Water-quality teams need clean samples from just below the surface of canals and harbours, taken from a bridge, pier or davit without launching a boat. They need a floating water sampler that one person lowers on a line, fills on command from shore and hauls back by hand. An integrator will fit each one out for a single customer's site and add a small downward-looking instrument of its own. That instrument must see the water beside the sampler while the sample is taken. The sampler will knock against piers. If the line is dropped, nothing may sink. Between jobs it hangs to drain under a steel beam.

The maker is a small instrument workshop that can saw, weld, turn, mill, print and cut sheet. It has outside suppliers for castings, mouldings, foam, circuit boards, coatings and catalogue parts.

| Need | Target or limit |
|---|---|
| Volume | 10 a year |
| Sample | 1.2 litres, intake 0.1 to 0.4 m deep |
| Filling; emptying on deck | under 1 minute each |
| Opening or shutting the intake | 0.5 s |
| Attitude when lifted full | within 10° of upright |
| Size | 1.0 m across, 1.7 m high |
| Mass, empty | 4 kg |
| Lifting load | snatch of twice the filled weight |
| Instrument | 100 g, 150 mm long, on an 18 mm pipe stub with a 3 mm cross pin 14 mm from its end |
| Instrument mounting | at least 0.5 m above the water, clear view down at rest |
| Sealing | IP68, 1 bar |
| Supply | 12 V, 4 W |
| Shore box (integrator's) | four-contact GX12 plug on 12 m of cable: 12 V, 0 V, one core each for open and shut; end positions read back on those two cores |
| Cost to make | under €1,200 |

**Design reasoning**

Two of the needs pull apart. The sample is taken at the surface, where the sampler must follow the water. The instrument's mounting must stay half a metre above it, with a view straight down past the sampler.

**One mast or two frames**

A mast on the floating part is the obvious answer. At 0.65 m high, a 10° roll swings its head 650 × sin 10° = 113 mm, and its weight sits where a floating body least wants it. I hang the instrument from the lowering line instead. An upper frame hangs 382 mm below a top ring, and a lower frame with floats and container hangs from the upper one through a small knot ring. Cords join them, so the lower frame can ride the water while the upper one stays on the line.

The view sets the upper frame's size. Each frame is a cross of four spars with a diamond of pipe tied to it. The lower diamond has 322 mm sides. If the upper one matched it, an instrument at the middle of a side would look down on a pipe. With 543 mm sides it sits 271 mm from the axis and looks past. That makes the upper cross 870 mm over its caps, or about 885 mm over the cord knots.

**Pipe, cord and snatch**

Welded aluminium would be stronger, but ten sets a year would have to pay for jigs and welding. PVC water pipe, 18 mm outside and 13 mm inside, comes with elbows and crosses off the shelf. About 6.8 m of it needs only a saw, a drill and solvent cement. The cost aim settles this, provided the pipe is strong enough.

I put the lower frame at 2.2 kg, or 3.4 kg filled. Doubled, that is 67 N, and I design for 69 N. Each of four cords lifts 17 N at an eye 312 mm from the centre. The weakest section is the inner drain hole at 50 mm: 17.3 N × 262 mm = 4.5 N m, over the 316 mm³ left there, gives 14 MPa. If two cords take everything it is 29 MPa, against roughly 50 for PVC. But the hole's edge about doubles that, to some 58 MPa, so the inner drain holes must turn to the pipe's sides, where bending hardly reaches them. The outer ones, near the caps, bear little and stay upright, so that the frame still drains. At the upper frame the cords from above and below enter the same caps at the same distance out. The lower load therefore squeezes those spars and hardly bends them.

The cords are 2.5 mm polyester rated 1.2 kN. Each lower cord pulls 28 N along its slope, or 56 N if only two work, and ends in a brass link rated 20 kg. The line loop is rated 1 kN, and a 40 kg magnetic hook holds the rig under a beam.

**Floating with a keel**

Two white foam balls, 146 mm across, sit on opposite spar tips 596 mm apart. Slotted for spar and cap, each displaces about 1.4 litres, so the pair has 2.8 litres against 2.2 kg. A full container under water weighs almost nothing. The red float round the upper cross displaces over 1.3 litres, and the sunken pipe walls about 0.4, against about 1.1 kg, or 1.2 kg with the instrument, which covers a dropped line.

Trapped air low down would work against the keel, so the frame pipes, rail and long post are drilled to flood and drain. The orange ball on the post is a fender. Sealed, it would push up with 0.86 litres, or 8.4 N, some 300 mm below the spars. I make it a hollow printed shell that floods.

**Container and intake**

A turned tube with two ends would cost far more than a 1.5 litre PET drinks bottle. I hang the bottle neck down, cut off its base and seal in a turned lid. Its neck thread takes the valve, so it unscrews by hand for washing once the union nut on the lid and the snap link at its neck are undone.

Water enters at the bottom and air leaves at the top. Two 4 mm holes just under the lid lead past a rubber check ball, through a short hose and into the rail, whose drain holes let the air out. On deck, one turn of a thumb screw admits air and the sample runs out through the valve.

A piloted solenoid valve needs tens of kilopascals to open, and 0.1 m of water gives 1 kPa. A ball valve needs no pressure and no holding current. I use a bought 16 mm ball with an 8 mm port between PTFE seats, each backed by an O-ring. Filling 1.2 litres in 30 s is 40 ml/s, or 0.8 m/s through the port. That takes about 33 mm of head plus losses.

**Turning the ball under water**

I estimate 0.1 N m to turn the ball and its seals. A 12 V gear motor gives 0.26 N m at 40 rpm, which is 240°/s, so a quarter turn takes 0.38 s. The board limits current to 0.3 A, which caps torque at 0.44 N m. Jammed, the 14 ohm winding makes 0.3² × 14 = 1.3 W, which it can bear.

A pin through the valve stem swings 90° between the ends of two notches. Reed switches cut the motor 7° before each stop, and the bridge then brakes it; it runs on about 5°. An open reed also tells the shore box that the end is reached.

The bottle must not hang on the output shaft. A stainless sleeve, the yoke, joins the valve's bonnet to the drive's front cap and carries weight and torque round the shaft. The shaft then needs only one 626 bearing and two O-rings. An anodised aluminium housing with acetal caps, each with its own O-ring, closes the drive.

**The arm that holds it all**

Drive, valve and bottle are joined into one unit, so one bracket can hold them. It hangs from a short post, a branch and the long right post. The water acts 283 mm from that post: 12 N × 283 mm = 3.4 N m. With bottle and drive it is about 5 N m, and 10 N m in a snatch. Over the pipe's 417 mm³ that is 24 MPa. At the rail's nearest drain hole, 50 mm closer to the load, 8 N m over 316 mm³ gives 25 MPa, or about 50 at the hole's edge, so this hole must turn as well. I accept this one-sided arm because it leaves the bottle free to come out.

At the foot, a short hose links bracket and elbow, so the cemented posts need not match exactly. Two clips, bonded and tied, stop the rail from swinging round its spar.

The clamps, clips and bracket are resin prints, and the collar, fender and motor mount are PETG prints. At ten a year no mould would pay. Round parts such as the caps, lid and valve pieces are turned from bar.

**Cable and order of work**

The four-core cable enters through an M8 gland, takes a turn under a cleat and runs to the GX12 plug. Inside, the three plugs have different numbers of ways, and the live one is the widest, so it enters no other socket. Motor and reed leads have a service loop, so the rear cap comes off with them still connected.

The socket clamp goes on its pipe before the diamond is closed, and the eye bolts are locked inside their caps before these are cemented. The drive is closed and leak-tested before it meets the valve. Drive and bottle then rise into the bracket, the rail is tied up, and white floats and cords come last.

**Check against the brief**

- Volume, 10 a year: met; no piece needs a mould.
- Sample: not yet shown. The bottle's straight part holds 1.11 litres and its shoulder and neck about 0.13; less the fittings inside, that leaves about 1.22 litres, which is to be measured. A bottle 1 mm narrower would hold 0.025 litres less and miss; if it does, a wider bottle and lid are needed. Cut 8 mm shorter, the bottle would lose 62 cm² × 0.8 cm = 0.05 litres and miss the target. The vent hose gives up that length, and sits on two barbs at each end instead of three so that it can still flex.
- Intake depth: met at the start, but uncertain at the end. It opens at 0.1 m and ends 0.39 m below a waterline at the spars, and about 0.3 kg more weight would use up the last 10 mm. The waterline must be worked out from weighed parts, and the white floats enlarged if the rig sits too deep.
- Filling in about 30 s and emptying in about 25 s: to be tested.
- Opening or shutting: met by estimate, and still to be tested. It takes 90° / 240°/s = 0.38 s at rated speed, which leaves 0.12 s for starting. Geared for 30 rpm, the motor would need the whole 0.5 s, with nothing to spare.
- Attitude: about 7° when lifted full, to be tested. The water's 1.2 kg × 139 mm works against roughly 1,390 kg mm below the knot. The separate cords that the view calls for change this lever, so the test needs them in place.
- Size: met, about 885 mm across and 1,492 mm high.
- Mass: met by estimate, 3.0 kg or perhaps 3.3 with dense foam; still to be weighed.
- Snatch: not met as drawn, and to be tested once the drain holes are turned. The cords hold on the sums above, but the pipes don't at the holes' edges, and resin clamps and bonded joints lie in the same path and forgive knocks less. If one breaks, drive and bottle could fall on someone below, so a safety cord ties both the yoke and the bottle's neck to the lower cross, with a snap link at the neck so that the bottle still comes out for washing. Drive and full bottle weigh about 20 N, or 40 N in a snatch, against 1.2 kN for the cord and 20 kg for the link. The arm must spring down by 15 mm to let the bottle out, so the strand to the yoke is tied 20 mm slack, though it is drawn straight. The strand to the neck is tied taut and takes the load first.
- Knocks against piers: open. Spar tips, floats and fender take most of them, but the blow that reaches the resin clamps and the bottle has to be worked out, then tried.
- Instrument mounting: met, with the socket's mouth about 0.65 m above the water and the stub and pin sizes as given.
- View: missed. It is clear at rest only on the drawn heading, and the cords don't fix the heading: about 25° of twist one way puts a lower spar's tip under the instrument, and just under 50° the other way a white float. In place of the knot ring, four separate cords must run from the upper caps to the eyes below them. Their lengths, and how far they let the lower frame ride the waves, have to be worked out. Taut while the container fills, they keep the instrument midway between spar and float; whether they still do so with the container nearly full is to be tested.
- Sealing to IP68 and 1 bar: to be tested.
- Supply and shore box: met, with a 12 V, 4 W motor and the plug and cores as given. At a limit of 0.36 A the motor could briefly draw 0.36 A × 12 V = 4.3 W, so the board's limit is 0.3 A, or 3.6 W, which leaves room for its tolerance. At 0.36 A and 30 rpm the motor would give 0.7 N m; 0.7 N m × 0.3/0.36 × 30/40 = 0.44 N m remains to start the valve.
- Dropped line: met by estimate; both frames float. With the container shut and empty, though, the lower one would heel about 55°, so the line stays taut until it fills.
- Cost: not costed, which must be done before release. Plumbing pipe, the drinks bottle, the bought ball and printed clamps serve it.

The hoses hold on their barbs without clips, which suits their low pressure but needs a look at each service.

**Changes still to be drawn**

The four separate cords and the turned drain holes aren't in the model below yet, and they hold up its release.

design.py (build123d, millimetres) builds the pieces and their assembly, and ends with product, the parts list, where each made piece names the folder of its shop programs. Its other words: bodies: what moves as one, the first standing still; joins: how the copies of a body hold; joints: a tree, each at 0 in the pose drawn; holds_by: the pair that keeps a setting, or hand, or load; stops: copies that meet at the end of a range; cables: drawn only; order: each copy with the way it comes from, and how far; show: about six seconds of the product at work; stands: false if it is held, hung or bolted down; mounted: what a wall, door or bench holds; slack: loose by nature, but captive; in_place: wound, tied or threaded where it sits; carries: the load of its use; yearly: how many are made in a year; spec: the ratings, loads, sizes and flows of such a product; turn: leaves its place by turning; drives: what moves each axis; tools: tool points with their payload. Part 1 of 3:

FILE: design.py
"""Cord-hung twin-frame water sampler: two pipe diamonds on a bridle, floats, a bottle and a sealed valve drive."""

from math import acos, atan2, cos, degrees, hypot, radians, sin, sqrt, tan

from build123d import *


# Pipe and fittings, JIS K 6742 VP13 and JIS K 6743 TS 13
PIPE_D, PIPE_BORE = 18, 13
FITTING_D, FITTING_REACH, SOCKET_DEPTH = 24, 36, 26
GLUE_GAP = 0.1
SOCKET_D = PIPE_D + GLUE_GAP
PIPE_START = FITTING_REACH - SOCKET_DEPTH  # from a fitting's corner to the pipe's end
DRAIN_D, DRAIN_FROM_END = 3, 40  # through both walls: the pipes flood and drain, and the container's air leaves by the rail's
CAP_L, CAP_DOME = 36, 11.5
CAP_SOCKET, CAP_CHAMBER = 15, 27  # depths of the pipe's socket and of the room for the knot
CORD_HOLE_D, CORD_HOLE_AT = 4, 19
LEAD_IN, EASE, REAMED_PLAY = 0.5, 0.3, 0.02

# Frames
UPPER_SPAR_L, UPPER_SIDE_L = 404, 523
LOWER_SPAR_L, LOWER_SIDE_L = 272, 302
UPPER_TIP = PIPE_START + UPPER_SPAR_L - CAP_SOCKET + CAP_L
LOWER_TIP = PIPE_START + LOWER_SPAR_L - CAP_SOCKET + CAP_L
UPPER_CORNER = (UPPER_SIDE_L + 2 * PIPE_START) / sqrt(2)
LOWER_CORNER = (LOWER_SIDE_L + 2 * PIPE_START) / sqrt(2)
DIAMOND_STEP = (PIPE_D + FITTING_D) / 2  # the elbows lie against the spars

HOOK_Z, PIVOT_Z, KNOT_RING_Z, LOWER_Z, AXIS_Z = 1724, 1590, 754, 500, 122
UPPER_DROP, UPPER_LEAN, UPPER_TURN = 382, 1.8, -18
SWING, RING_TWIST, KNOT_TWIST, VALVE_TURN = 30, 45, 90, 90

CORD_D, LINE_D, LINE_BEND = 2.5, 1, 4
TOP_RING_R, TOP_RING_WIRE, KNOT_RING_R, KNOT_RING_WIRE = 18, 3, 6.5, 3
LONG_HITCH, CROSS_HITCH, MIDDLE_HITCH = 62, 25, 55  # degrees round their rings
KNOT_D, KNOT_DROP = 7, 6
HOOK_R, HOOK_WIRE, HOOK_PLATE = 15, 7, (70, 30, 6)
EYE_BORE, EYE_WIRE, EYE_OUT, EYE_NECK_D, EYE_COLLAR = 6, 3, 9, 4, (7, 1.5)
EYE_THREAD, EYE_PITCH, EYE_SHANK = 4, 0.7, 16  # locked by a nut inside the cap
LINK_L, LINK_R, LINK_WIRE = 22, 4, 1.6
KNOT_PIVOT_Z = KNOT_RING_Z - KNOT_RING_R
KNOT_Z = KNOT_PIVOT_Z - KNOT_DROP

# Cable ties: strap width and thickness, head length, width and height
TIE = (3.6, 1.2, 6.4, 6.2, 4.6)
WIDE_TIE = (4.8, 1.3, 8, 8, 5.5)
SMALL_TIE = (2.5, 1, 4.5, 4.5, 3.3)
CORNER_TIE_AT = 22

RED_R, RED_H, RED_SIDE_R, RED_GAP, RED_POCKET_D = 76, 67, 61, 1, 78
RED_WINDOW_W, RED_WINDOW_H, RED_WINDOW_AT, RED_WINDOW_R = 36, 26, 52, 10
WHITE_R, WHITE_AT, WHITE_RISE, WHITE_TIE_SLOPE = 73, 298, 8, 35
WHITE_SLOT_W, WHITE_SLOT_END, WHITE_SADDLE, WHITE_NECK_W, WHITE_SLOT_R = 30, 29, -36, 19.5, 10
SADDLE_TIE_AT, SADDLE_HOLE_D, SADDLE_HOLE_PITCH = -14, 5.5, 24  # a tie through the white float straps it to the spar's cap
ORANGE_R, ORANGE_Z, ORANGE_GAP, ORANGE_TIE_SLOPE = 59, 202, 3, 54
ORANGE_WALL, ORANGE_RIB = 2, 3
ORANGE_SLIT_AT, ORANGE_SLIT_L, ORANGE_SLIT_DEPTH = 4, 56, 2
ORANGE_HOLE_D, ORANGE_HOLE_TILT, ORANGE_HOLE_TURN = 8, 27, 25
NOTCH_W, NOTCH_AT, NOTCH_DEPTH, NOTCH_R, RELIEF_W = 44, 35, 14, 7, 38
FITTING_ROOM = FITTING_D / 2 + 0.2

# Rail and posts
RAIL_Z, LEFT_X, RIGHT_X, STUB_X, BRANCH_Z = 477, -139, 144, 57, 251
RAIL_CLIP_X, RAIL_CLIP_L, RAIL_CLIP_W, RAIL_TIE_PITCH = 72, 40, 27, 28
RAIL_DROP = LOWER_Z - RAIL_Z
HOSE_BORE, HOSE_GRIP_D, WATERWAY_D = 12, 17, 8
BARBS, BARB_D, BARB_ROOT_D, BARB_PITCH, BARB_RAMP, BARB_GAP = 2, 13, 11.6, 5, 3.4, 1.3  # for 12 mm hose
BARB_L = BARBS * BARB_PITCH
TAIL_SPIGOT, TAIL_COLLAR_D, TAIL_COLLAR_L = 15, 26, 7

# Slit clamps on the pipes
CLAMP_D, LUG_T, LUG_REACH, LUG_SCREW, LUG_END, LUG_FILLET = 25, 10, 21.5, 17, 6, 2
CLAMP_SLIT = 1  # the sleeve grips when the lugs have closed by half of this, and they meet before they can crack
LUG_SCREW_L, LUG_WASHER = 16, (7, 0.5)
M3_CLEAR, M3_NUT_AF, M3_HEAD_ROOM = 3.4, 5.5, 6.5
HOOK_CLAMP_Z, CLEAT_CLAMP_Z, POST_CLAMP_L = 305, 170, 34
HOOK_ARM, CLEAT_ARM = 48, 44
TEE_L, TEE_BRANCH, TEE_FLOOR = 28, 32, 12
SOCKET_CLAMP_L, SOCKET_CLAMP_DROP = 26, 42

# Bracket
BRACKET_FROM, BRACKET_TO, BRACKET_WALL, BRACKET_GAP = -19, 79, 6, 1
BRACKET_HALF_W, BRACKET_EDGE, BRACKET_TOP, BRACKET_FLAT = 31, 4, 22.5, 9
BRACKET_SCREW_X, BRACKET_SCREW_PITCH, BRACKET_SCREW_Y, BRACKET_SEAT = -8, 25, 25, 3.75
STUB_FLOOR, STUB_TOP, STUB_SCREW, GUSSET_T, GUSSET_FROM = 24, 46, 34, 5, -12
CABLE_D, CABLE_NOTCH = 4.5, 17

# Container: a 1.5 litre PET bottle, neck down, with its base cut off
BOTTLE_D, BOTTLE_WALL, BOTTLE_TOP_Z, SHOULDER_SLOPE, SHOULDER_R = 90, 0.4, 388, 18, 24
FLUTES, FLUTE_R, FLUTE_DEPTH, FLUTE_SLOPE = 5, 9, 3, 50
FINISH_THREAD, FINISH_PITCH, FINISH_CORE, FINISH_BORE, FINISH_D = 27.4, 2.7, 24.7, 21.7, 26  # neck finish PCO 1881
FINISH_THREAD_L, FINISH_L, FINISH_RING_AT, FINISH_RING = 10, 19, 15.2, (33, 1.8)
BOTTLE_BORE = BOTTLE_D - 2 * BOTTLE_WALL
LID_Z, LID_T, LID_BOSS_D, LID_BOSS_L, LID_HOLE_D, LID_SOCKET_L = 376, 7, 24, 18, 14, 12
AIR_HOLE_D, AIR_HOLE_AT = 4, 9.2  # just under the lid, so that the container fills to the top
STEM_L, DIP_TUBE_L = 26, 69
DIP_FOOT_D, DIP_FOOT_L, DIP_FOOT_SPIGOT, DIP_FOOT_GROOVE = 20, 25, 10, (4, 3.15, 18)  # the groove: from the shoulder, width, diameter
COLLAR_D, COLLAR_BORE, COLLAR_H, COLLAR_TOP, COLLAR_TIES, COLLAR_TIE_AT = 100, 80, 22, 3, 6, 50
TIE_HOLE_D, TIE_HOLE_DROP = 3.5, 7.5

# Check valve and union on the lid
CHECK_D, CHECK_SHOULDER, CHECK_L = 19, 11, 20
CHECK_BALL, CHECK_ROOM_D, CHECK_DEPTH, CHECK_INLET, CHECK_PIN, CHECK_PIN_AT = 6, 8, 23, 4, (2, 18), 6
UNION_THREAD, UNION_PITCH, UNION_RELIEF, UNION_FLANGE, UNION_L, UNION_LIP, UNION_TAPPED = 16, 1, (14.5, 2), (14.8, 2.5), 14, 3, 9.3

# Bleed: one turn of a thumb screw behind the stem lets air in to drain the sample; its boss stands above the water in the collar
BLEED_AT, BLEED_ANGLE, BLEED_BOSS_D, BLEED_BOSS_H, BLEED_SPIGOT_D, BLEED_ROOM_D = 26, 100, 15, 14, 13, 10
BLEED_THREAD, BLEED_PITCH, BLEED_TAPPED, BLEED_HOLE_D, BLEED_HOLE_AT = 4, 0.7, 10, 1.5, 3.9
BLEED_SCREW_L, BLEED_HEAD, BLEED_WASHER, BLEED_SQUEEZED = 12, (16, 3.5), (12, 3.2, 1.5), 1.3  # the washer is stretched over the thread, and rises off the air holes with the head

# Ball valve: a floating ball between two PTFE seats, each pressed on by an O-ring
VALVE_D, VALVE_UNDER, VALVE_OVER, VALVE_ROUND, VALVE_FACE, VALVE_ROOM_END = 32, 12, 18, 11, 11.5, 5.6
BALL_D, PORT_D, PORT_ROUND, BALL_SLOT_AT, RUNNING_PLAY = 16, 8, 0.4, 5.8, 0.1
SEAT_POCKET_D, SEAT_BORE, SEAT_ANGLE, SEAT_FACE, SEAT_BACK, SEAT_LIP_D, SEAT_LIP_L = 14, 8.4, 40, 5.2, 9, 10.5, 1
SEAT_RING, STEM_RING, ROD_RING = (11, 1.5), (5, 1.5), (6, 1.5)
SMALL_GROOVE_W, SMALL_GLAND = 1.85, 1.25  # for a 1.5 mm cord, squeezed 17%
NECK_THREAD, NECK_PITCH, NECK_THREAD_L, NECK_NOSE_D, NECK_FLOOR, NECK_TOP, NECK_FUNNEL = 20, 1.5, 10, 17.6, 3, 14.5, 2.5
RELIEF_L, FINISH_RELIEF = 3.15, (27.6, 4)
WASHER_D, WASHER_T, WASHER_SQUEEZED = 27, 2, 1.7
BONNET_D, BONNET_END, BONNET_SPIGOT, STOP_NOTCH = 19, 33, 9, 3.5
BONNET_MOUTH_D, BONNET_MOUTH_L, BONNET_LEAD_ANGLE, BONNET_LEAD_R = 9, 4, 15, 2  # lead-in for the stem's O-ring, ISO 3601-2
JOURNAL_D, STEM_HOLE_D, STEM_RING_AT, STOP_PIN, STOP_PIN_AT, STOP_PIN_HOLE = 8, 8.5, 16, (2.5, 12), 40, 2.48
TONGUE_T, BALL_TONGUE_L, STEM_SLOT_L, END_PLAY = 3, 2.3, 4.5, 0.25
YOKE_D, YOKE_BORE, YOKE_SCREW_AT, YOKE_SCREW_L, YOKE_DIMPLE = 18, 14, 3, 3, 0.8
YOKE_SPIGOT_D = YOKE_BORE - 0.05
SEAT_FLOOR = SEAT_BACK - SEAT_LIP_L + SMALL_GLAND
MOUTH_Z = AXIS_Z + VALVE_OVER + NECK_FLOOR + WASHER_SQUEEZED
BOTTLE_L = BOTTLE_TOP_Z - MOUTH_Z

# Drive
HOUSING_D, HOUSING_BORE, HOUSING_SEAT, HOUSING_SEAT_L, HOUSING_X, HOUSING_L = 38.1, 30.1, 32, 42, -65, 109
MOUTH_D, MOUTH_L, RING_LEAD = 33.5, 6, 2  # the housing's mouths are wider than the O-rings, which pass the screw holes without touching
SPIGOT_D, PILOT_D = HOUSING_SEAT - 0.1, MOUTH_D - 0.1
FRONT_NOSE, FRONT_FLANGE, FRONT_SPIGOT, FRONT_ROUND, REAR_FLANGE, REAR_SPIGOT = 9, 17, 18, 3, 4, 13
LOCK_AT, LOCK_ANGLES, LOCK_SCREW_L, DIMPLE_D, DIMPLE_DEPTH, CAP_RING_AT, CAP_RING = 3.5, (0, 120), 4, 3.1, 1.5, 9.5, (28, 2)
RING_GROOVE_W, RING_GLAND = 2.65, 1.6  # for a 2 mm cord, squeezed 20%
ROD_RINGS_AT = (2, 6)  # the shaft's gland: two O-rings in line, each good for 10 bar
BEARING_D, BEARING_W, BEARING_AT, BEARING_RELIEF, CHAMBER_D = 19, 6, 10, (14, 0.7), 25
BEARING_SEAT_D = BEARING_D - 0.08
SHAFT_D, SHOULDER_D, SHOULDER_L, HUB_D, HUB_L = 6, 9, 4, 14, 14
SHAFT_NOSE_D, SHAFT_NOSE_L, SHAFT_LEAD = 5.2, 6, 1.5  # the tongue is cut on a nose that passes the O-rings without touching
SHAFT_HOLE_D = SHAFT_D + RUNNING_PLAY
MOTOR_D, MOTOR_L, GEARBOX_L, MOTOR_PCD, MOTOR_BOSS, MOTOR_SHAFT = 25, 52, 25, 17, (7, 2.5), (4, 12)
SHAFT_FLAT, FLAT_L = 0.5, 8
MOUNT_D, MOUNT_T, MOUNT_BORE, MOUNT_SPAN, MOUNT_PIN_AT, MOUNT_PIN_FLOOR = 31.5, 4, 16, 120, 7.5, 9.8
MOUNT_PIN, MOUNT_PIN_HOLE, PRINT_PLAY = (3, 6), 3.1, 0.3
REED, REED_AT, MAGNET, MAGNET_AT, HUB_SCREW_AT, HUB_BORE_L = (2.6, 14), 10.9, (3, 2), 10.5, 4, 9
REED_LEAD = 10  # each reed stands so many degrees past its stop, and is set to open 7 degrees before it; the braked motor runs on about 5
GLAND_THREAD, GLAND_PITCH, GLAND_AT, GLAND_H, GLAND_AF, GLAND_THREAD_L = 8, 1.25, 8, 14, 11, 10
BOARD_D, BOARD_T, BOARD_SPACER, BOARD_NOTCH_W = 30, 1.6, 3, 6
BOARD_HOLES = [(10.5, -3), (-10.5, -3)]
PIN_PITCH, SOCKET_H, PLUG_H, PLUG_GRIP, WIRE_D = 1.5, 4.5, 6, 0.04, 0.9  # JST ZH
BOARD_SOCKETS = {"supply": (-PIN_PITCH / 2, -1.5, 0), "motor": (-8.3, 4.5, 90), "reeds": (8.3, 5, 90)}
SOCKET_PINS = {"supply": 5, "motor": 2, "reeds": 4}  # no two alike; the live plug is the widest, and enters no other socket
CORE_PINS = (0, 2, 3, 4)  # the way between 12 V and 0 V stays empty
FRONT_X = HOUSING_X - FRONT_FLANGE
REAR_X = HOUSING_X + HOUSING_L
MOTOR_X = HOUSING_X + FRONT_SPIGOT + MOUNT_T
BOARD_X = REAR_X - REAR_SPIGOT - BOARD_SPACER
YOKE_X = LEFT_X + BONNET_END
YOKE_L = FRONT_X - YOKE_X
BALL_STEM_START, BALL_STEM_END = BALL_SLOT_AT + END_PLAY, FRONT_X - FRONT_NOSE - 2 * END_PLAY - LEFT_X
HUB_X = FRONT_X + BEARING_AT + BEARING_W + SHOULDER_L + HUB_L
SHAFT_L = HUB_X - (LEFT_X + BALL_STEM_END - STEM_SLOT_L + END_PLAY)
MOUNT_L = MOTOR_X - (FRONT_X + BEARING_AT + BEARING_W) - PRINT_PLAY

# Cut lengths: (length, drain holes)
PIPES = {
    "upper_spar": (UPPER_SPAR_L, True),
    "upper_side": (UPPER_SIDE_L, True),
    "lower_spar": (LOWER_SPAR_L, True),
    "lower_side": (LOWER_SIDE_L, True),
    "rail": (RIGHT_X - LEFT_X - 2 * PIPE_START, True),
    "right_post": (RAIL_Z - AXIS_Z - 2 * PIPE_START, True),
    "branch": (RIGHT_X - TEE_FLOOR - STUB_X - PIPE_START, False),
    "stub_post": (BRANCH_Z - PIPE_START - AXIS_Z - STUB_FLOOR, False),
    "dip_tube": (DIP_TUBE_L, False),
}
LEFT_HOSE_L = RAIL_Z - FITTING_REACH - TAIL_COLLAR_L - LID_Z - STEM_L
TAIL_HOSE_L = RIGHT_X - FITTING_REACH - TAIL_COLLAR_L - BRACKET_TO + BRACKET_WALL

UP = (Align.CENTER, Align.CENTER, Align.MIN)
DOWN = (Align.CENTER, Align.CENTER, Align.MAX)
QUARTERS = (0, 90, 180, 270)
X, Y, Z = Vector(1, 0, 0), Vector(0, 1, 0), Vector(0, 0, 1)

UPPER = Pos(0, 0, PIVOT_Z) * Rot(0, UPPER_LEAN, 0) * Rot(0, 0, UPPER_TURN) * Pos(0, 0, -UPPER_DROP)
LOWER = Pos(0, 0, LOWER_Z)
DRIVE = Pos(0, 0, AXIS_Z)


def point(place, *xyz):
    return (place * Pos(*xyz)).position


def way(place, direction):
    return point(place, *direction) - place.position


def facing(origin, direction, x_dir=None):
    return Location(Plane(origin, x_dir=x_dir, z_dir=direction))


def section(*corners, plane=Plane.XZ):
    """A polygon; on Plane.XZ its corners are (radius, height) for a revolve."""
    with BuildSketch(plane) as sketch:
        with BuildLine():
            Polyline(*corners, close=True)
        make_face()
    return sketch.sketch


def drill_point(d):
    return d / 2 / tan(radians(59))


def drilled(d, mouth, depth):
    """Half section of a blind hole that is drilled downward from the height mouth."""
    return section((0, mouth), (d / 2, mouth), (d / 2, mouth - depth), (0, mouth - depth - drill_point(d)))


# ---------------------------------------------------------------- pipes and fittings


def make_pipe(name):
    length, drains = PIPES[name]
    with BuildPart() as pipe:
        with BuildSketch(Plane.YZ):
            Circle(PIPE_D / 2)
            Circle(PIPE_BORE / 2, mode=Mode.SUBTRACT)
        extrude(amount=length)
        if drains:
            with Locations((DRAIN_FROM_END, 0, 0), (length - DRAIN_FROM_END, 0, 0)):
                Cylinder(DRAIN_D / 2, 2 * PIPE_D, mode=Mode.SUBTRACT)
    return pipe.part


def make_upper_spar():
    return make_pipe("upper_spar")


def make_upper_side():
    return make_pipe("upper_side")


def make_lower_spar():
    return make_pipe("lower_spar")


def make_lower_side():
    return make_pipe("lower_side")


def make_rail():
    return make_pipe("rail")


def make_right_post():
    return make_pipe("right_post")


def make_branch():
    return make_pipe("branch")


def make_stub_post():
    return make_pipe("stub_post")


def make_dip_tube():
    return make_pipe("dip_tube")


def make_fitting(arms):
    with BuildPart() as fitting:
        for d, mode in ((FITTING_D, Mode.ADD), (PIPE_BORE, Mode.SUBTRACT)):
            with Locations(*[facing((0, 0, 0), arm, Z) for arm in arms]):
                Cylinder(d / 2, FITTING_REACH, align=UP, mode=mode)
            if len(arms) == 2:  # the elbow's round heel
                Sphere(d / 2, arc_size3=90, rotation=(0, 0, 180), align=None, mode=mode)
        with Locations(*[facing(arm * PIPE_START, arm) for arm in arms]):
            Cylinder(SOCKET_D / 2, SOCKET_DEPTH, align=UP, mode=Mode.SUBTRACT)
    return fitting.part


def make_elbow():
    return make_fitting([X, Y])


def make_cross():
    return make_fitting([X, Y, -X, -Y])


def make_cap(end_hole):
    r, centre = FITTING_D / 2, CAP_L - CAP_DOME
    tip = sqrt(r**2 - CAP_DOME**2)
    with BuildPart() as cap:
        with BuildSketch(Plane.XZ):
            with BuildLine():
                Polyline((tip, CAP_L), (end_hole / 2, CAP_L), (end_hole / 2, CAP_CHAMBER), (PIPE_BORE / 2, CAP_CHAMBER), (PIPE_BORE / 2, CAP_SOCKET),
                         (SOCKET_D / 2, CAP_SOCKET), (SOCKET_D / 2, LEAD_IN), (SOCKET_D / 2 + LEAD_IN, 0), (r, 0), (r, centre))
                RadiusArc((r, centre), (tip, CAP_L), -r)
            make_face()
        revolve(axis=Axis.Z)
    return cap.part


def make_upper_cap():
    with BuildPart() as cap:
        add(make_cap(CORD_HOLE_D))
        with Locations(facing((0, 0, CORD_HOLE_AT), X)):
            Cylinder(CORD_HOLE_D / 2, 2 * FITTING_D, mode=Mode.SUBTRACT)
    return cap.part


def make_lower_cap():
    return make_cap(EYE_THREAD)  # tapped for the eye screw


def barb_outline(start):
    """The teeth of a hose tail, from this height to its tip."""
    crest, root = BARB_D / 2, BARB_ROOT_D / 2
    corners = [(root, start)]
    for k in range(BARBS):
        back, tip = start + k * BARB_PITCH + BARB_GAP, start + (k + 1) * BARB_PITCH
        corners += [(root, back), (crest, back), (crest, tip - BARB_RAMP), (root, tip)]
    return corners


def make_hose_tail():
    r, collar = PIPE_D / 2, TAIL_COLLAR_D / 2
    with BuildPart() as tail:
        revolve(section((WATERWAY_D / 2, -TAIL_SPIGOT), (r - LEAD_IN, -TAIL_SPIGOT), (r, LEAD_IN - TAIL_SPIGOT), (r, 0), (collar, 0), (collar, TAIL_COLLAR_L),
                        *barb_outline(TAIL_COLLAR_L), (WATERWAY_D / 2, TAIL_COLLAR_L + BARB_L)), Axis.Z)
    return tail.part


def make_sleeve(outside, bore, length):
    with BuildPart() as sleeve:
        Cylinder(outside / 2, length, align=UP)
        Cylinder(bore / 2, length, align=UP, mode=Mode.SUBTRACT)
    return sleeve.part


def make_hose(*bores):
    """A hose as it sits, from its bore at each height."""
    wall = (PIPE_D - HOSE_BORE) / 2
    with BuildPart() as hose:
        revolve(section(*[(d / 2, z) for d, z in bores], *[(hypot(d / 2, sqrt(wall * (HOSE_BORE + wall))), z) for d, z in reversed(bores)]), Axis.Z)
    return hose.part


def make_vent_hose():
    """Stretched over the barbs at both ends."""
    return make_hose((BARB_D, 0), (BARB_D, BARB_L - 2), (HOSE_BORE, BARB_L + 2), (HOSE_BORE, LEFT_HOSE_L - BARB_L - 2), (BARB_D, LEFT_HOSE_L - BARB_L + 2), (BARB_D, LEFT_HOSE_L))


def make_tail_hose():
    """Squeezed by the bracket's end wall, and stretched over the barbs."""
    squeezed = sqrt(HOSE_GRIP_D**2 - PIPE_D**2 + HOSE_BORE**2)
    return make_hose((squeezed, 0), (squeezed, BRACKET_WALL), (HOSE_BORE, BRACKET_WALL + 2), (HOSE_BORE, TAIL_HOSE_L - BARB_L - 2), (BARB_D, TAIL_HOSE_L - BARB_L + 2), (BARB_D, TAIL_HOSE_L))


# ---------------------------------------------------------------- floats


def red_dome(grow=0, lift=0):
    """The red float's meridian, two tangent arcs: equator, joint of the arcs, pole, and the two radii."""
    shift, flat = RED_R - RED_SIDE_R, RED_H + lift - RED_SIDE_R
    sunk = (shift**2 - flat**2) / (2 * flat)
    slope = atan2(sunk, shift)
    side, crown = RED_SIDE_R + grow, RED_H + lift + sunk + grow
    return (RED_R + grow, 0), (shift + side * cos(slope), side * sin(slope)), (0, RED_H + lift + grow), side, crown


def red_quarter(grow=0, lift=0):
    equator, joint, pole, side, crown = red_dome(grow, lift)
    with BuildSketch(Plane.XZ) as quarter:
        with BuildLine():
            RadiusArc(equator, joint, -side)
            RadiusArc(joint, pole, -crown)
            Polyline(pole, (0, 0), equator)
        make_face()
    return quarter.sketch


def make_red_float_half():
    with BuildPart() as half:
        revolve(red_quarter(), Axis.Z)
        split(bisect_by=Plane.XY.offset(RED_GAP / 2))
        with Locations(facing((0, 0, 0), X), facing((0, 0, 0), Y)):  # beds of the spars
            Cylinder(PIPE_D / 2, 3 * RED_R, mode=Mode.SUBTRACT)
        Cylinder(RED_POCKET_D / 2, FITTING_ROOM, align=UP, mode=Mode.SUBTRACT)  # room for the cross
        with BuildSketch():  # the window round one spar
            with Locations((RED_WINDOW_AT + RED_R / 2, 0)):
                RectangleRounded(RED_R, RED_WINDOW_W, RED_WINDOW_R)
        extrude(amount=RED_WINDOW_H, mode=Mode.SUBTRACT)
    return half.part


WHITE_SLOT_FLOOR = -WHITE_RISE - FITTING_D / 2
WHITE_NECK_FLOOR = -WHITE_RISE - PIPE_D / 2
WHITE_SADDLE_TOP = -WHITE_RISE + PIPE_D / 2 - LEAD_IN
SADDLE_HOLES = [(SADDLE_TIE_AT, side * SADDLE_HOLE_PITCH / 2) for side in (-1, 1)]


def make_white_float():
    """The slot opens upward and toward the frame (-x); spar and cap lie on its floors, and the cap's mouth catches behind the saddle."""
    with BuildPart() as ball:
        Sphere(WHITE_R, rotation=(0, 0, 90))
        for floor, start, width, corner in ((WHITE_SADDLE_TOP, -2 * WHITE_R, WHITE_SLOT_W, WHITE_SLOT_R), (WHITE_SLOT_FLOOR, WHITE_SADDLE, WHITE_SLOT_W, WHITE_SLOT_R)):
            with BuildSketch(Plane.XY.offset(floor)):
                with Locations(((start + WHITE_SLOT_END) / 2, 0)):
                    RectangleRounded(WHITE_SLOT_END - start, width, corner)
            extrude(amount=2 * WHITE_R, mode=Mode.SUBTRACT)
        with Locations((-WHITE_R, 0, WHITE_NECK_FLOOR)):
            Box(2 * WHITE_R, WHITE_NECK_W, WHITE_R, align=UP, mode=Mode.SUBTRACT)
        with Locations(*[(x, y, WHITE_SLOT_FLOOR) for x, y in SADDLE_HOLES]):
            Cylinder(SADDLE_HOLE_D / 2, WHITE_R, align=DOWN, mode=Mode.SUBTRACT)
    return ball.part


ORANGE_RELIEF_AT = ORANGE_Z - AXIS_Z - FITTING_REACH


def make_orange_half(notch_depth):
    """A hollow half, which floods by the slit: it fends the post and gives no lift down here, where lift would upset the floating frame.
    The post lies along x, which points up, in the saddles of two ribs. The tee clamp sits in the notch, the bottom elbow in the relief."""
    slit_r = (ORANGE_SLIT_L**2 / 4 + ORANGE_SLIT_DEPTH**2) / (2 * ORANGE_SLIT_DEPTH)
    with BuildPart() as half:
        with BuildSketch():
            Circle(ORANGE_R)
            Circle(ORANGE_R - ORANGE_WALL, mode=Mode.SUBTRACT)
            with Locations((NOTCH_AT - ORANGE_RIB / 2, 0), (ORANGE_RIB / 2 - ORANGE_RELIEF_AT, 0)):
                Rectangle(ORANGE_RIB, 2 * ORANGE_R)
            Circle(ORANGE_R, mode=Mode.INTERSECT)
            split(bisect_by=Plane.ZX.offset(PIPE_D / 2))
        revolve(axis=Axis.X, revolution_arc=180)
        split(bisect_by=Plane.XY.offset(ORANGE_GAP / 2))
        for middle, width, depth in ((NOTCH_AT + ORANGE_R / 2, NOTCH_W, notch_depth), (-ORANGE_RELIEF_AT - ORANGE_R / 2, RELIEF_W, FITTING_ROOM)):
            with BuildSketch():
                with Locations((middle, 0)):
                    RectangleRounded(ORANGE_R, width, NOTCH_R)
            extrude(amount=depth, mode=Mode.SUBTRACT)
        with Locations(facing((ORANGE_SLIT_AT, 0, ORANGE_GAP / 2 + ORANGE_SLIT_DEPTH - slit_r), Y, X)):
            Cylinder(slit_r, 3 * ORANGE_R, mode=Mode.SUBTRACT)
    return half.part


def make_orange_float_left():
    return make_orange_half(ORANGE_R)


def make_orange_float_right():
    with BuildPart() as half:
        add(make_orange_half(NOTCH_DEPTH))
        with Locations(Rot(-ORANGE_HOLE_TURN, 0, 0) * Rot(0, 90 - ORANGE_HOLE_TILT, 0) * Pos(0, 0, ORANGE_R)):  # air hole
            Cylinder(ORANGE_HOLE_D / 2, 4 * ORANGE_WALL, mode=Mode.SUBTRACT)
    return half.part


# ---------------------------------------------------------------- printed clamps


def lug_screws(length):
    return [LUG_END, length - LUG_END]


def lug_roots(part, centre):
    """The upright edges where a pair of lugs meets the sleeve round this centre."""
    return [edge for edge in part.edges().filter_by(Axis.Z) if abs(hypot(edge.center().X - centre[0], edge.center().Y - centre[1]) - CLAMP_D / 2) < 0.01
            and abs(min(abs(edge.center().X - centre[0]), abs(edge.center().Y - centre[1])) - LUG_T / 2) < 0.01]


def make_slit_clamp(length, *arms):
    """A sleeve along z with its lugs toward -y, and whatever it carries."""
    with BuildPart() as clamp:
        Cylinder(CLAMP_D / 2, length, align=UP)
        with BuildSketch(Plane.YZ):
            with Locations((-LUG_REACH / 2, length / 2)):
                RectangleRounded(LUG_REACH, length, 3)
        extrude(amount=LUG_T / 2, both=True)
        fillet(lug_roots(clamp, (0, 0)), LUG_FILLET)
        add(arms)
        Cylinder(SOCKET_D / 2, length, align=UP, mode=Mode.SUBTRACT)
        for z, into in ((0, 1), (length, -1)):
            revolve(section((0, z), (SOCKET_D / 2 + LEAD_IN, z), (0, z + into * (SOCKET_D / 2 + LEAD_IN))), Axis.Z, mode=Mode.SUBTRACT)
        with Locations((0, -LUG_REACH, 0)):
            Box(CLAMP_SLIT, 2 * LUG_REACH, length, align=UP, mode=Mode.SUBTRACT)
        with Locations(*[facing((0, -LUG_SCREW, z), X) for z in lug_screws(length)]):
            Cylinder(M3_CLEAR / 2, LUG_T, mode=Mode.SUBTRACT)
    return clamp.part


def make_hook_clamp():
    """A tapered arm with a thin stay; it carries nothing."""
    root, tip, low, width, stay = 8, 3, 4, 8, 2
    with BuildPart() as arm:
        extrude(section((0, low), (-HOOK_ARM, low + 2), (-HOOK_ARM, low + 2 + tip), (0, low + root + 1)), width / 2, both=True)
        extrude(section((0, POST_CLAMP_L - 7), (0, POST_CLAMP_L - 7 + stay), (-HOOK_ARM, low + 9 + stay), (-HOOK_ARM, low + 3), (stay - HOOK_ARM, low + 3),
                        (stay - HOOK_ARM, low + 9.5)), stay / 2, both=True)
    return make_slit_clamp(POST_CLAMP_L, arm.part)


def make_cleat_clamp():
    """A paddle with a knob, under which the cable takes a turn."""
    low, high, thick, knob = 8, 29, 6, 12
    with BuildPart() as arm:
        with Locations((-CLEAT_ARM, 0, low)):
            Cylinder(knob / 2, high - low + 4, align=UP)
        fillet(arm.edges().filter_by(GeomType.CIRCLE), 4)
        extrude(section((0, low), (-CLEAT_ARM, low + 2), (-CLEAT_ARM, high - 1), (0, high + 2)), thick / 2, both=True)
    return make_slit_clamp(POST_CLAMP_L, arm.part)


def make_pipe_boss(height, reach):
    """A socket for a pipe that stands off a clamp toward -x."""
    with BuildPart() as boss:
        with Locations(facing((0, 0, height), -X)):
            Cylinder(FITTING_D / 2, reach, align=UP)
    return boss.part


def socket_room(floor, mouth):
    return section((0, floor), (SOCKET_D / 2, floor), (SOCKET_D / 2, mouth - LEAD_IN), (SOCKET_D / 2 + LEAD_IN, mouth), (0, mouth))


def make_tee_clamp():
    with BuildPart() as tee:
        add(make_slit_clamp(TEE_L, make_pipe_boss(TEE_L / 2, TEE_BRANCH)))
        revolve(facing((0, 0, TEE_L / 2), -X) * socket_room(TEE_FLOOR, TEE_BRANCH), Axis((0, 0, TEE_L / 2), X), mode=Mode.SUBTRACT)
    return tee.part


def make_socket_clamp():
    """An empty pipe socket under the upper frame, with a cross hole for a 3 mm pin."""
    middle, pin_at, boss_d = SOCKET_CLAMP_L / 2, SOCKET_CLAMP_DROP - 14, 8
    with BuildPart() as clamp:
        add(make_slit_clamp(SOCKET_CLAMP_L, make_pipe_boss(middle, SOCKET_CLAMP_DROP)))
        with Locations((-pin_at, 0, middle)):
            Cylinder(boss_d / 2, SOCKET_CLAMP_L + 2)
            Cylinder(M3_CLEAR / 2, SOCKET_CLAMP_L + 2, mode=Mode.SUBTRACT)
        revolve(facing((0, 0, middle), -X) * socket_room(TEE_FLOOR + 2, SOCKET_CLAMP_DROP), Axis((0, 0, middle), X), mode=Mode.SUBTRACT)
    return clamp.part


def make_rail_clip():
    """A double saddle, bonded to spar (above) and rail so that the payload can't swing round them; the ties run through its two windows."""
    with BuildPart() as clip:
        with BuildSketch(Plane.YZ):
            RectangleRounded(RAIL_CLIP_W, RAIL_DROP, 1.5)
            with Locations((0, RAIL_DROP / 2), (0, -RAIL_DROP / 2)):
                Circle(SOCKET_D / 2, mode=Mode.SUBTRACT)
        extrude(amount=RAIL_CLIP_L / 2, both=True)
        with GridLocations(RAIL_TIE_PITCH, 0, 2, 1):
            Box(TIE[0] + 1, PIPE_D + 2 * TIE[1] + 1, RAIL_DROP, mode=Mode.SUBTRACT)
    return clip.part


BRACKET_SCREWS = [(BRACKET_SCREW_X + k * BRACKET_SCREW_PITCH, side * BRACKET_SCREW_Y) for side in (-1, 1) for k in range(4)]


def make_bracket_half(up):
    """One jaw round the housing; its end wall grips the tail hose and lets the cable out in front of it."""
    outline = [(BRACKET_HALF_W, BRACKET_GAP / 2), (BRACKET_HALF_W, BRACKET_EDGE), (BRACKET_FLAT, BRACKET_TOP)]
    outline = [(y, up * z) for y, z in outline] + [(-y, up * z) for y, z in reversed(outline)]
    with BuildPart() as half:
        extrude(section(*outline, plane=Plane.YZ.offset(BRACKET_FROM)), BRACKET_TO - BRACKET_FROM, dir=X)
        with Locations(facing((BRACKET_FROM, 0, 0), X)):
            Cylinder(HOUSING_D / 2, BRACKET_TO - BRACKET_FROM - BRACKET_WALL, align=UP, mode=Mode.SUBTRACT)
            Cylinder(HOSE_GRIP_D / 2, BRACKET_TO - BRACKET_FROM, align=UP, mode=Mode.SUBTRACT)
        with BuildSketch(Plane.YZ.offset(BRACKET_TO)):
            SlotOverall(2 * CABLE_NOTCH + 2, CABLE_D + 1)
            split(bisect_by=Plane.YZ, keep=Keep.BOTTOM)
        extrude(amount=-BRACKET_WALL, mode=Mode.SUBTRACT)
        with Locations(*BRACKET_SCREWS):
            Cylinder(M3_CLEAR / 2, 2 * BRACKET_TOP, mode=Mode.SUBTRACT)
    return half.part


def make_bracket():
    with BuildPart() as bracket:
        add(make_bracket_half(1))
        with Locations((STUB_X, 0, BRACKET_TOP - 3)):
            Cylinder(CLAMP_D / 2, STUB_TOP - BRACKET_TOP + 3, align=UP)
        extrude(section((GUSSET_FROM, BRACKET_TOP), (STUB_X, BRACKET_TOP), (STUB_X, STUB_TOP - 2), (STUB_X - CLAMP_D / 2, STUB_TOP - 2)), GUSSET_T / 2, both=True)
        with BuildSketch(Plane.XZ):  # pinch lugs
            with Locations((STUB_X + LUG_REACH / 2, STUB_SCREW)):
                RectangleRounded(LUG_REACH, 2 * (STUB_SCREW - STUB_FLOOR), 5)
        extrude(amount=LUG_T / 2, both=True)
        fillet(lug_roots(bracket, (STUB_X, 0)), LUG_FILLET)
        revolve(Pos(STUB_X, 0, 0) * socket_room(STUB_FLOOR, STUB_TOP), Axis((STUB_X, 0, 0), Z), mode=Mode.SUBTRACT)
        with Locations((STUB_X + LUG_REACH, 0, STUB_FLOOR)):
            Box(2 * LUG_REACH, CLAMP_SLIT, STUB_TOP, align=UP, mode=Mode.SUBTRACT)
        with Locations(facing((STUB_X + LUG_SCREW, 0, STUB_SCREW), Y)):
            Cylinder(M3_CLEAR / 2, LUG_T, mode=Mode.SUBTRACT)
        with Locations(*[(x, y, BRACKET_SEAT) for x, y in BRACKET_SCREWS]):
            Cylinder(M3_HEAD_ROOM / 2, BRACKET_TOP, align=UP, mode=Mode.SUBTRACT)
    return bracket.part


def make_bracket_cap():
    with BuildPart() as cap:
        add(make_bracket_half(-1))
        with BuildSketch(Plane.XY.offset(-BRACKET_SEAT)):  # pockets that hold the nuts
            with Locations(*BRACKET_SCREWS):
                RegularPolygon(M3_NUT_AF / 2 + 0.1, 6, major_radius=False)
        extrude(amount=-BRACKET_TOP, mode=Mode.SUBTRACT)
    return cap.part


# ---------------------------------------------------------------- container

TIE_ANGLES = [COLLAR_TIE_AT + k * 360 / COLLAR_TIES for k in range(COLLAR_TIES)]


def make_bottle_body(wall):
    """The bottle above its neck, smaller all round by wall; the mouth is z = 0."""
    slope, r, neck = radians(SHOULDER_SLOPE), BOTTLE_D / 2, FINISH_D / 2
    centre = Vector(r - SHOULDER_R, FINISH_L + (r - SHOULDER_R - neck) * tan(slope) + SHOULDER_R / cos(slope))
    arc_start = centre + Vector(sin(slope), -cos(slope)) * (SHOULDER_R - wall)
    foot = (neck - 5 * wall, arc_start.Y - (arc_start.X - neck + 5 * wall) * tan(slope))
    flute = centre + Vector(sin(radians(FLUTE_SLOPE)), -cos(radians(FLUTE_SLOPE))) * (SHOULDER_R - FLUTE_DEPTH + FLUTE_R)
    with BuildPart() as body:
        with BuildSketch(Plane.XZ):
            with BuildLine():
                Polyline((r - wall, centre.Y), (r - wall, BOTTLE_L), (0, BOTTLE_L), (0, foot[1]), foot, arc_start)
                RadiusArc(arc_start, (r - wall, centre.Y), wall - SHOULDER_R)
            make_face()
        revolve(axis=Axis.Z)
        with Locations(*[Rot(0, 0, 360 * (k + 0.5) / FLUTES) * Pos(flute.X, 0, flute.Y) * Rot(0, 90 - FLUTE_SLOPE, 0) for k in range(FLUTES)]):
            Cylinder(FLUTE_R + wall, 2 * SHOULDER_R, mode=Mode.SUBTRACT)
    return body.part


def make_container():
    """The mouth is z = 0; the whole sample runs out by it."""
    thread, neck, (ring_d, ring_t) = FINISH_THREAD / 2, FINISH_D / 2, FINISH_RING
    with BuildPart() as bottle:
        add(make_bottle_body(0))
        revolve(section((0, 0), (thread, 0), (thread, FINISH_THREAD_L), (neck, FINISH_THREAD_L), (neck, FINISH_RING_AT), (ring_d / 2, FINISH_RING_AT), (ring_d / 2, FINISH_RING_AT + ring_t),
                        (neck, FINISH_RING_AT + ring_t), (neck, FINISH_L), (0, FINISH_L)), Axis.Z)
        add(make_bottle_body(BOTTLE_WALL), mode=Mode.SUBTRACT)
        Cylinder(FINISH_BORE / 2, FINISH_L + 1, align=UP, mode=Mode.SUBTRACT)
        with Locations(*[Rot(0, 0, a) * facing((BOTTLE_D / 2, 0, BOTTLE_L - TIE_HOLE_DROP), X) for a in TIE_ANGLES]):
            Cylinder(TIE_HOLE_D / 2, 10, mode=Mode.SUBTRACT)
    return bottle.part


LID_D = BOTTLE_BORE - 2 * GLUE_GAP
BLEED = Rot(0, 0, BLEED_ANGLE) * Pos(BLEED_AT, 0, 0)


def make_lid():
    """Sealed into the bottle below the tie holes."""
    r, boss, under = LID_D / 2, LID_BOSS_D / 2, -LID_T - LID_BOSS_L
    floor = under + LID_SOCKET_L
    with BuildPart() as lid:
        revolve(section((LID_HOLE_D / 2, 0), (r, 0), (r, LEAD_IN - LID_T), (r - LEAD_IN, -LID_T), (boss, -LID_T), (boss, under),
                        (SOCKET_D / 2 + LEAD_IN, under), (SOCKET_D / 2, under + LEAD_IN), (SOCKET_D / 2, floor), (LID_HOLE_D / 2, floor)), Axis.Z)
        with Locations(facing((0, 0, -AIR_HOLE_AT), X)):
            Cylinder(AIR_HOLE_D / 2, 2 * LID_BOSS_D, mode=Mode.SUBTRACT)
        with Locations(BLEED):
            Cylinder(BLEED_SPIGOT_D / 2, LID_T, align=DOWN, mode=Mode.SUBTRACT)
    return lid.part


def make_bleed_boss():
    """The thumb screw's washer covers the two air holes beside the thread."""
    r, spigot, room, roof = BLEED_BOSS_D / 2, (BLEED_SPIGOT_D - GLUE_GAP) / 2, BLEED_ROOM_D / 2, BLEED_BOSS_H - BLEED_TAPPED
    with BuildPart() as boss:
        revolve(section((room, -LID_T), (spigot - EASE, -LID_T), (spigot, EASE - LID_T), (spigot, 0), (r, 0), (r, BLEED_BOSS_H), (BLEED_THREAD / 2, BLEED_BOSS_H), (BLEED_THREAD / 2, roof), (room, roof)), Axis.Z)
        with Locations((0, 0, roof)), PolarLocations(BLEED_HOLE_AT, 2):
            Cylinder(BLEED_HOLE_D / 2, BLEED_TAPPED, align=UP, mode=Mode.SUBTRACT)
    return boss.part


def make_lid_stem():
    """The union's tail; z = 0 is the lid's top."""
    flange, top = UNION_FLANGE[0] / 2, CHECK_L + UNION_FLANGE[1]
    with BuildPart() as stem:
        revolve(section((WATERWAY_D / 2, CHECK_L), (flange, CHECK_L), (flange, top), (BARB_D / 2, top), (BARB_D / 2, STEM_L), *barb_outline(STEM_L), (WATERWAY_D / 2, STEM_L + BARB_L)), Axis.Z)
    return stem.part


UNION_CORE, UNION_HOLE_D = UNION_THREAD - UNION_PITCH, BARB_D + 2 * RUNNING_PLAY
UNION_Z = CHECK_L + UNION_FLANGE[1] + UNION_LIP - UNION_L


def make_union_nut():
    """Undone by hand, together with the snap link at the neck, it frees the empty container, which then unscrews from the valve for rinsing; 10 N spring the posts apart by the 15 mm that this takes."""
    r, lip = CHECK_D / 2, UNION_L - UNION_LIP
    with BuildPart() as nut:
        revolve(section((UNION_THREAD / 2, 0), (r, 0), (r, UNION_L - LEAD_IN), (r - LEAD_IN, UNION_L), (UNION_HOLE_D / 2, UNION_L), (UNION_HOLE_D / 2, lip), (UNION_CORE / 2, lip),
                        (UNION_CORE / 2, UNION_TAPPED), (UNION_THREAD / 2, UNION_TAPPED)), Axis.Z)
    return nut.part


def make_dip_foot():
    r, spigot = DIP_FOOT_D / 2, (PIPE_BORE - GLUE_GAP) / 2
    at, width, groove = DIP_FOOT_GROOVE
    with BuildPart() as foot:
        revolve(section((WATERWAY_D / 2, -DIP_FOOT_L), (r, -DIP_FOOT_L), (r, -at - width), (groove / 2, -at - width), (groove / 2, -at), (r, -at), (r, 0), (spigot, 0),
                        (spigot, DIP_FOOT_SPIGOT - LEAD_IN), (spigot - LEAD_IN, DIP_FOOT_SPIGOT), (WATERWAY_D / 2, DIP_FOOT_SPIGOT)), Axis.Z)
    return foot.part


def make_collar():
    """Caps the container's rim (z = 0); its inner skirt keeps the lid down."""
    r, bore, outer, inner = COLLAR_D / 2, COLLAR_BORE / 2, BOTTLE_D / 2 + 0.2, BOTTLE_BORE / 2 - 0.2
    hem, lid = COLLAR_TOP - COLLAR_H, LID_Z - BOTTLE_TOP_Z
    with BuildPart() as collar:
        revolve(section((bore, lid), (inner, lid), (inner, 0), (outer, 0), (outer, hem + LEAD_IN), (outer + LEAD_IN, hem), (r - 2, hem), (r, hem + 3), (r, COLLAR_TOP - 1),
                        (r - 1, COLLAR_TOP), (bore + 1, COLLAR_TOP), (bore, COLLAR_TOP - 1)), Axis.Z)
        with Locations(*[Rot(0, 0, a) * facing((BOTTLE_D / 2, 0, -TIE_HOLE_DROP), X) for a in TIE_ANGLES]):
            Cylinder(TIE_HOLE_D / 2, 20, mode=Mode.SUBTRACT)
    return collar.part


CHECK_SEAT_Z = CHECK_L - CHECK_DEPTH - drill_point(CHECK_ROOM_D - CHECK_INLET)
CHECK_BALL_Z = CHECK_SEAT_Z + sqrt(CHECK_BALL**2 - CHECK_INLET**2) / 2
CHECK_LIFT = CHECK_PIN_AT - CHECK_PIN[0] / 2 - CHECK_BALL / 2 - CHECK_BALL_Z


def make_check_body():
    """Stands in the lid (z = 0): a rubber ball, barely heavier than water, lets air and overflow out and no water in."""
    r, spigot, thread, relief = CHECK_D / 2, (LID_HOLE_D - GLUE_GAP) / 2, UNION_THREAD / 2, UNION_RELIEF[0] / 2
    with BuildPart() as body:
        revolve(section((CHECK_INLET / 2, -LID_T), (spigot - LEAD_IN, -LID_T), (spigot, LEAD_IN - LID_T), (spigot, 0), (r, 0), (r, CHECK_SHOULDER), (relief, CHECK_SHOULDER),
                        (relief, CHECK_SHOULDER + UNION_RELIEF[1]), (thread, CHECK_SHOULDER + UNION_RELIEF[1]), (thread, CHECK_L - UNION_PITCH), (thread - UNION_PITCH, CHECK_L), (CHECK_INLET / 2, CHECK_L)), Axis.Z)
        revolve(drilled(CHECK_ROOM_D, CHECK_L, CHECK_DEPTH), Axis.Z, mode=Mode.SUBTRACT)
        with Locations(facing((0, 0, CHECK_PIN_AT), X)):
            Cylinder((CHECK_PIN[0] + GLUE_GAP) / 2, 2 * CHECK_D, mode=Mode.SUBTRACT)
    return body.part


# ---------------------------------------------------------------- valve

NECK_CORE = NECK_THREAD - NECK_PITCH
NECK_TAPPED = NECK_THREAD_L + 2
LOCK_WAYS = [X.rotate(Axis.Z, a) for a in LOCK_ANGLES]  # x points down on the bonnet, the yoke, the housing and the front cap
REAR_LOCK_WAYS = [Vector(-w.X, w.Y, 0) for w in LOCK_WAYS]


def make_dimples(d, depth, height, ways):
    """Set screws enter these, clock the piece and hold it against the motor's torque."""
    with BuildPart() as dimple:
        revolve(drilled(DIMPLE_D, d / 2, depth), Axis.Z)
    return [facing((0, 0, height), w) * dimple.part for w in ways]


def screw_tip(d, depth):
    """The radius at which an M3 set screw seats in its dimple."""
    return d / 2 - depth - drill_point(DIMPLE_D - 2.25)


def make_valve_body():
    """The origin is the ball's centre; the stem comes in along -x."""
    inlet, pocket, core, thread = PORT_D / 2, SEAT_POCKET_D / 2, NECK_CORE / 2, NECK_THREAD / 2
    with BuildPart() as body:
        with Locations((0, 0, -VALVE_UNDER)):
            Cylinder(VALVE_D / 2, VALVE_UNDER + VALVE_OVER, align=UP, rotation=(0, 0, 90))
        fillet(body.edges().sort_by(Axis.Z)[0], VALVE_ROUND)
        revolve(section((0, -VALVE_UNDER), (inlet, -VALVE_UNDER), (inlet, -SEAT_FLOOR), (pocket, -SEAT_FLOOR), (pocket, -VALVE_ROOM_END - LEAD_IN), (pocket + LEAD_IN, -VALVE_ROOM_END),
                        (core, -VALVE_ROOM_END), (core, VALVE_OVER - NECK_TAPPED), (thread, VALVE_OVER - NECK_TAPPED), (thread, VALVE_OVER), (0, VALVE_OVER), plane=Plane.YZ), Axis.Z, mode=Mode.SUBTRACT)
        for d, floor in ((BONNET_D + GLUE_GAP, VALVE_FACE), (STEM_HOLE_D, 0)):
            with Locations(facing((floor, 0, 0), X)):
                Cylinder(d / 2, VALVE_D, align=UP, mode=Mode.SUBTRACT)
    return body.part


SEAT_D = SEAT_POCKET_D - RUNNING_PLAY
SEAT_CONE_D = 2 * (BALL_D / 2 - SEAT_FACE * cos(radians(SEAT_ANGLE))) / sin(radians(SEAT_ANGLE))
SEAT_CONE_END = (BALL_D - SEAT_BORE * sin(radians(SEAT_ANGLE))) / 2 / cos(radians(SEAT_ANGLE))


def make_valve_seat():
    """The origin is the ball's centre. The cone touches the ball; the lip keeps the O-ring behind it out of the flow."""
    r, bore, lip, back = SEAT_D / 2, SEAT_BORE / 2, SEAT_LIP_D / 2, SEAT_BACK - SEAT_LIP_L
    with BuildPart() as seat:
        revolve(section((bore, SEAT_CONE_END), (SEAT_CONE_D / 2, SEAT_FACE), (r, SEAT_FACE), (r, back), (lip, back), (lip, SEAT_BACK), (bore, SEAT_BACK)), Axis.Z)
    return seat.part


NECK_END, NECK_POCKET = VALVE_ROOM_END - VALVE_OVER, SEAT_FLOOR - VALVE_OVER

def make_valve_neck():
    """Screws on the bottle as its cap would; its nose screws into the body and holds the upper seat, and its floor is a funnel."""
    r, nose, pocket, port, ease = NECK_THREAD / 2, NECK_NOSE_D / 2, SEAT_POCKET_D / 2, PORT_D / 2, (NECK_THREAD - NECK_NOSE_D) / 2
    relief, relief_top = FINISH_RELIEF[0] / 2, NECK_FLOOR + FINISH_RELIEF[1]
    with BuildPart() as neck:
        revolve(section((port, NECK_POCKET), (pocket, NECK_POCKET), (pocket, NECK_END + LEAD_IN), (pocket + LEAD_IN, NECK_END), (nose, NECK_END), (nose, -NECK_THREAD_L), (r, ease - NECK_THREAD_L),
                        (r, -RELIEF_L), (nose, -RELIEF_L), (nose, 0), (VALVE_D / 2, 0), (VALVE_D / 2, NECK_TOP), (FINISH_THREAD / 2, NECK_TOP), (FINISH_THREAD / 2, relief_top), (relief, relief_top),
                        (relief, NECK_FLOOR), (FINISH_BORE / 2, NECK_FLOOR), (port, NECK_FLOOR - NECK_FUNNEL)), Axis.Z)
    return neck.part


BONNET_TOP = BONNET_END + BONNET_SPIGOT
BONNET_LEAD_END = BONNET_TOP - BONNET_MOUTH_L - (BONNET_MOUTH_D - JOURNAL_D - RUNNING_PLAY) / 2 / tan(radians(BONNET_LEAD_ANGLE))


def make_bonnet():
    """The stop pin swings a quarter turn in the two notches of its spigot, from y to -x.
    The mouth is wider than the stem's O-ring, which passes the notches without touching and is squeezed by the unbroken cone below them."""
    r, spigot, bore, mouth = BONNET_D / 2, YOKE_SPIGOT_D / 2, (JOURNAL_D + RUNNING_PLAY) / 2, BONNET_MOUTH_D / 2
    with BuildPart() as bonnet:
        revolve(section((bore, VALVE_FACE), (r - EASE, VALVE_FACE), (r, VALVE_FACE + EASE), (r, BONNET_END), (spigot, BONNET_END), (spigot, BONNET_TOP - EASE), (spigot - EASE, BONNET_TOP),
                        (mouth + EASE, BONNET_TOP), (mouth, BONNET_TOP - EASE), (mouth, BONNET_TOP - BONNET_MOUTH_L), (bore, BONNET_LEAD_END)), Axis.Z)
        fillet(bonnet.edges().filter_by_position(Axis.Z, BONNET_LEAD_END - EASE, BONNET_LEAD_END + EASE).filter_by(GeomType.CIRCLE), BONNET_LEAD_R)
        with BuildSketch(Plane.XY.offset(BONNET_TOP)):
            with PolarLocations(0, 2), Locations((STOP_PIN[0] / 2, -STOP_PIN[0] / 2)):
                Rectangle(BONNET_D, BONNET_D, align=(Align.MAX, Align.MIN))
        extrude(amount=-STOP_NOTCH, mode=Mode.SUBTRACT)
        add(make_dimples(YOKE_SPIGOT_D, YOKE_DIMPLE, BONNET_END + YOKE_SCREW_AT, LOCK_WAYS), mode=Mode.SUBTRACT)
    return bonnet.part


STEM_GROOVE_D, SLOT_W = JOURNAL_D + RUNNING_PLAY - 2 * SMALL_GLAND, TONGUE_T + RUNNING_PLAY


def tongue_cheeks(start, length):
    """What is cut from both sides of a tongue that lies along x."""
    with BuildPart() as cheeks:
        with Locations(*[(0, side * (TONGUE_T + JOURNAL_D) / 2, start) for side in (-1, 1)]):
            Box(2 * JOURNAL_D, JOURNAL_D, length, align=UP)
    return cheeks.part


def make_ball_stem():
    """Its tongue turns the ball, and the output shaft's tongue enters its slot."""
    r, groove, a, b = JOURNAL_D / 2, STEM_GROOVE_D / 2, STEM_RING_AT - SMALL_GROOVE_W / 2, STEM_RING_AT + SMALL_GROOVE_W / 2
    with BuildPart() as stem:
        revolve(section((0, BALL_STEM_START), (r - EASE, BALL_STEM_START), (r, BALL_STEM_START + EASE), (r, a), (groove, a), (groove, b), (r, b), (r, BALL_STEM_END), (0, BALL_STEM_END)), Axis.Z)
        add(tongue_cheeks(BALL_STEM_START, BALL_TONGUE_L), mode=Mode.SUBTRACT)
        with Locations((0, 0, BALL_STEM_END)):
            Box(2 * JOURNAL_D, SLOT_W, STEM_SLOT_L, align=DOWN, mode=Mode.SUBTRACT)
        with Locations(facing((0, 0, STOP_PIN_AT), Y)):
            Cylinder(STOP_PIN_HOLE / 2, 2 * JOURNAL_D, mode=Mode.SUBTRACT)
    return stem.part


def make_yoke():
    """Ties the bonnet to the front cap, so that knocks and the valve's torque pass the shaft by."""
    r, bore = YOKE_D / 2, YOKE_BORE / 2
    with BuildPart() as yoke:
        revolve(section((bore, EASE), (bore + EASE, 0), (r, 0), (r, YOKE_L), (bore + EASE, YOKE_L), (bore, YOKE_L - EASE)), Axis.Z)
        with Locations(*[facing((0, 0, z), w) for z in (YOKE_SCREW_AT, YOKE_L - YOKE_SCREW_AT) for w in LOCK_WAYS]):  # tapped M3 underneath and behind
            Cylinder(1.5, YOKE_D, align=UP, mode=Mode.SUBTRACT)
        with Locations(facing((0, 0, YOKE_L / 2), X)):  # its inside is wet, and drains underneath
            Cylinder(DRAIN_D / 2, YOKE_D, align=UP, mode=Mode.SUBTRACT)
    return yoke.part


# ---------------------------------------------------------------- drive

MAGNET_WAY = Vector(1, 1, 0).normalized()
TRACK_END = SHAFT_L - SHAFT_NOSE_L - SHAFT_LEAD


def make_output_shaft():
    """z runs from the hub's rear face to the tongue; the track of the O-rings is ground."""
    r, shoulder, hub, nose = SHAFT_D / 2, SHOULDER_D / 2, HUB_D / 2, SHAFT_NOSE_D / 2
    with BuildPart() as shaft:
        revolve(section((0, 0), (hub, 0), (hub, HUB_L), (shoulder, HUB_L), (shoulder, HUB_L + SHOULDER_L), (r, HUB_L + SHOULDER_L), (r, TRACK_END), (nose, TRACK_END + SHAFT_LEAD),
                        (nose, SHAFT_L - EASE), (nose - EASE, SHAFT_L), (0, SHAFT_L)), Axis.Z)
        revolve(Rot(180, 0, 0) * drilled(MOTOR_SHAFT[0] + REAMED_PLAY, 0, HUB_BORE_L), Axis.Z, mode=Mode.SUBTRACT)
        with Locations(facing((0, 0, HUB_SCREW_AT), Y)):  # tapped M3
            Cylinder(1.5, HUB_D, align=UP, mode=Mode.SUBTRACT)
        with Locations(facing(MAGNET_WAY * (hub - MAGNET[1]) + Z * MAGNET_AT, MAGNET_WAY)):
            Cylinder((MAGNET[0] + GLUE_GAP) / 2, HUB_D, align=UP, mode=Mode.SUBTRACT)
        add(tongue_cheeks(SHAFT_L - STEM_SLOT_L, STEM_SLOT_L), mode=Mode.SUBTRACT)
    return shaft.part


CAP_GROOVE_D, ROD_GROOVE_D = HOUSING_SEAT - 2 * RING_GLAND, SHAFT_D + 2 * SMALL_GLAND
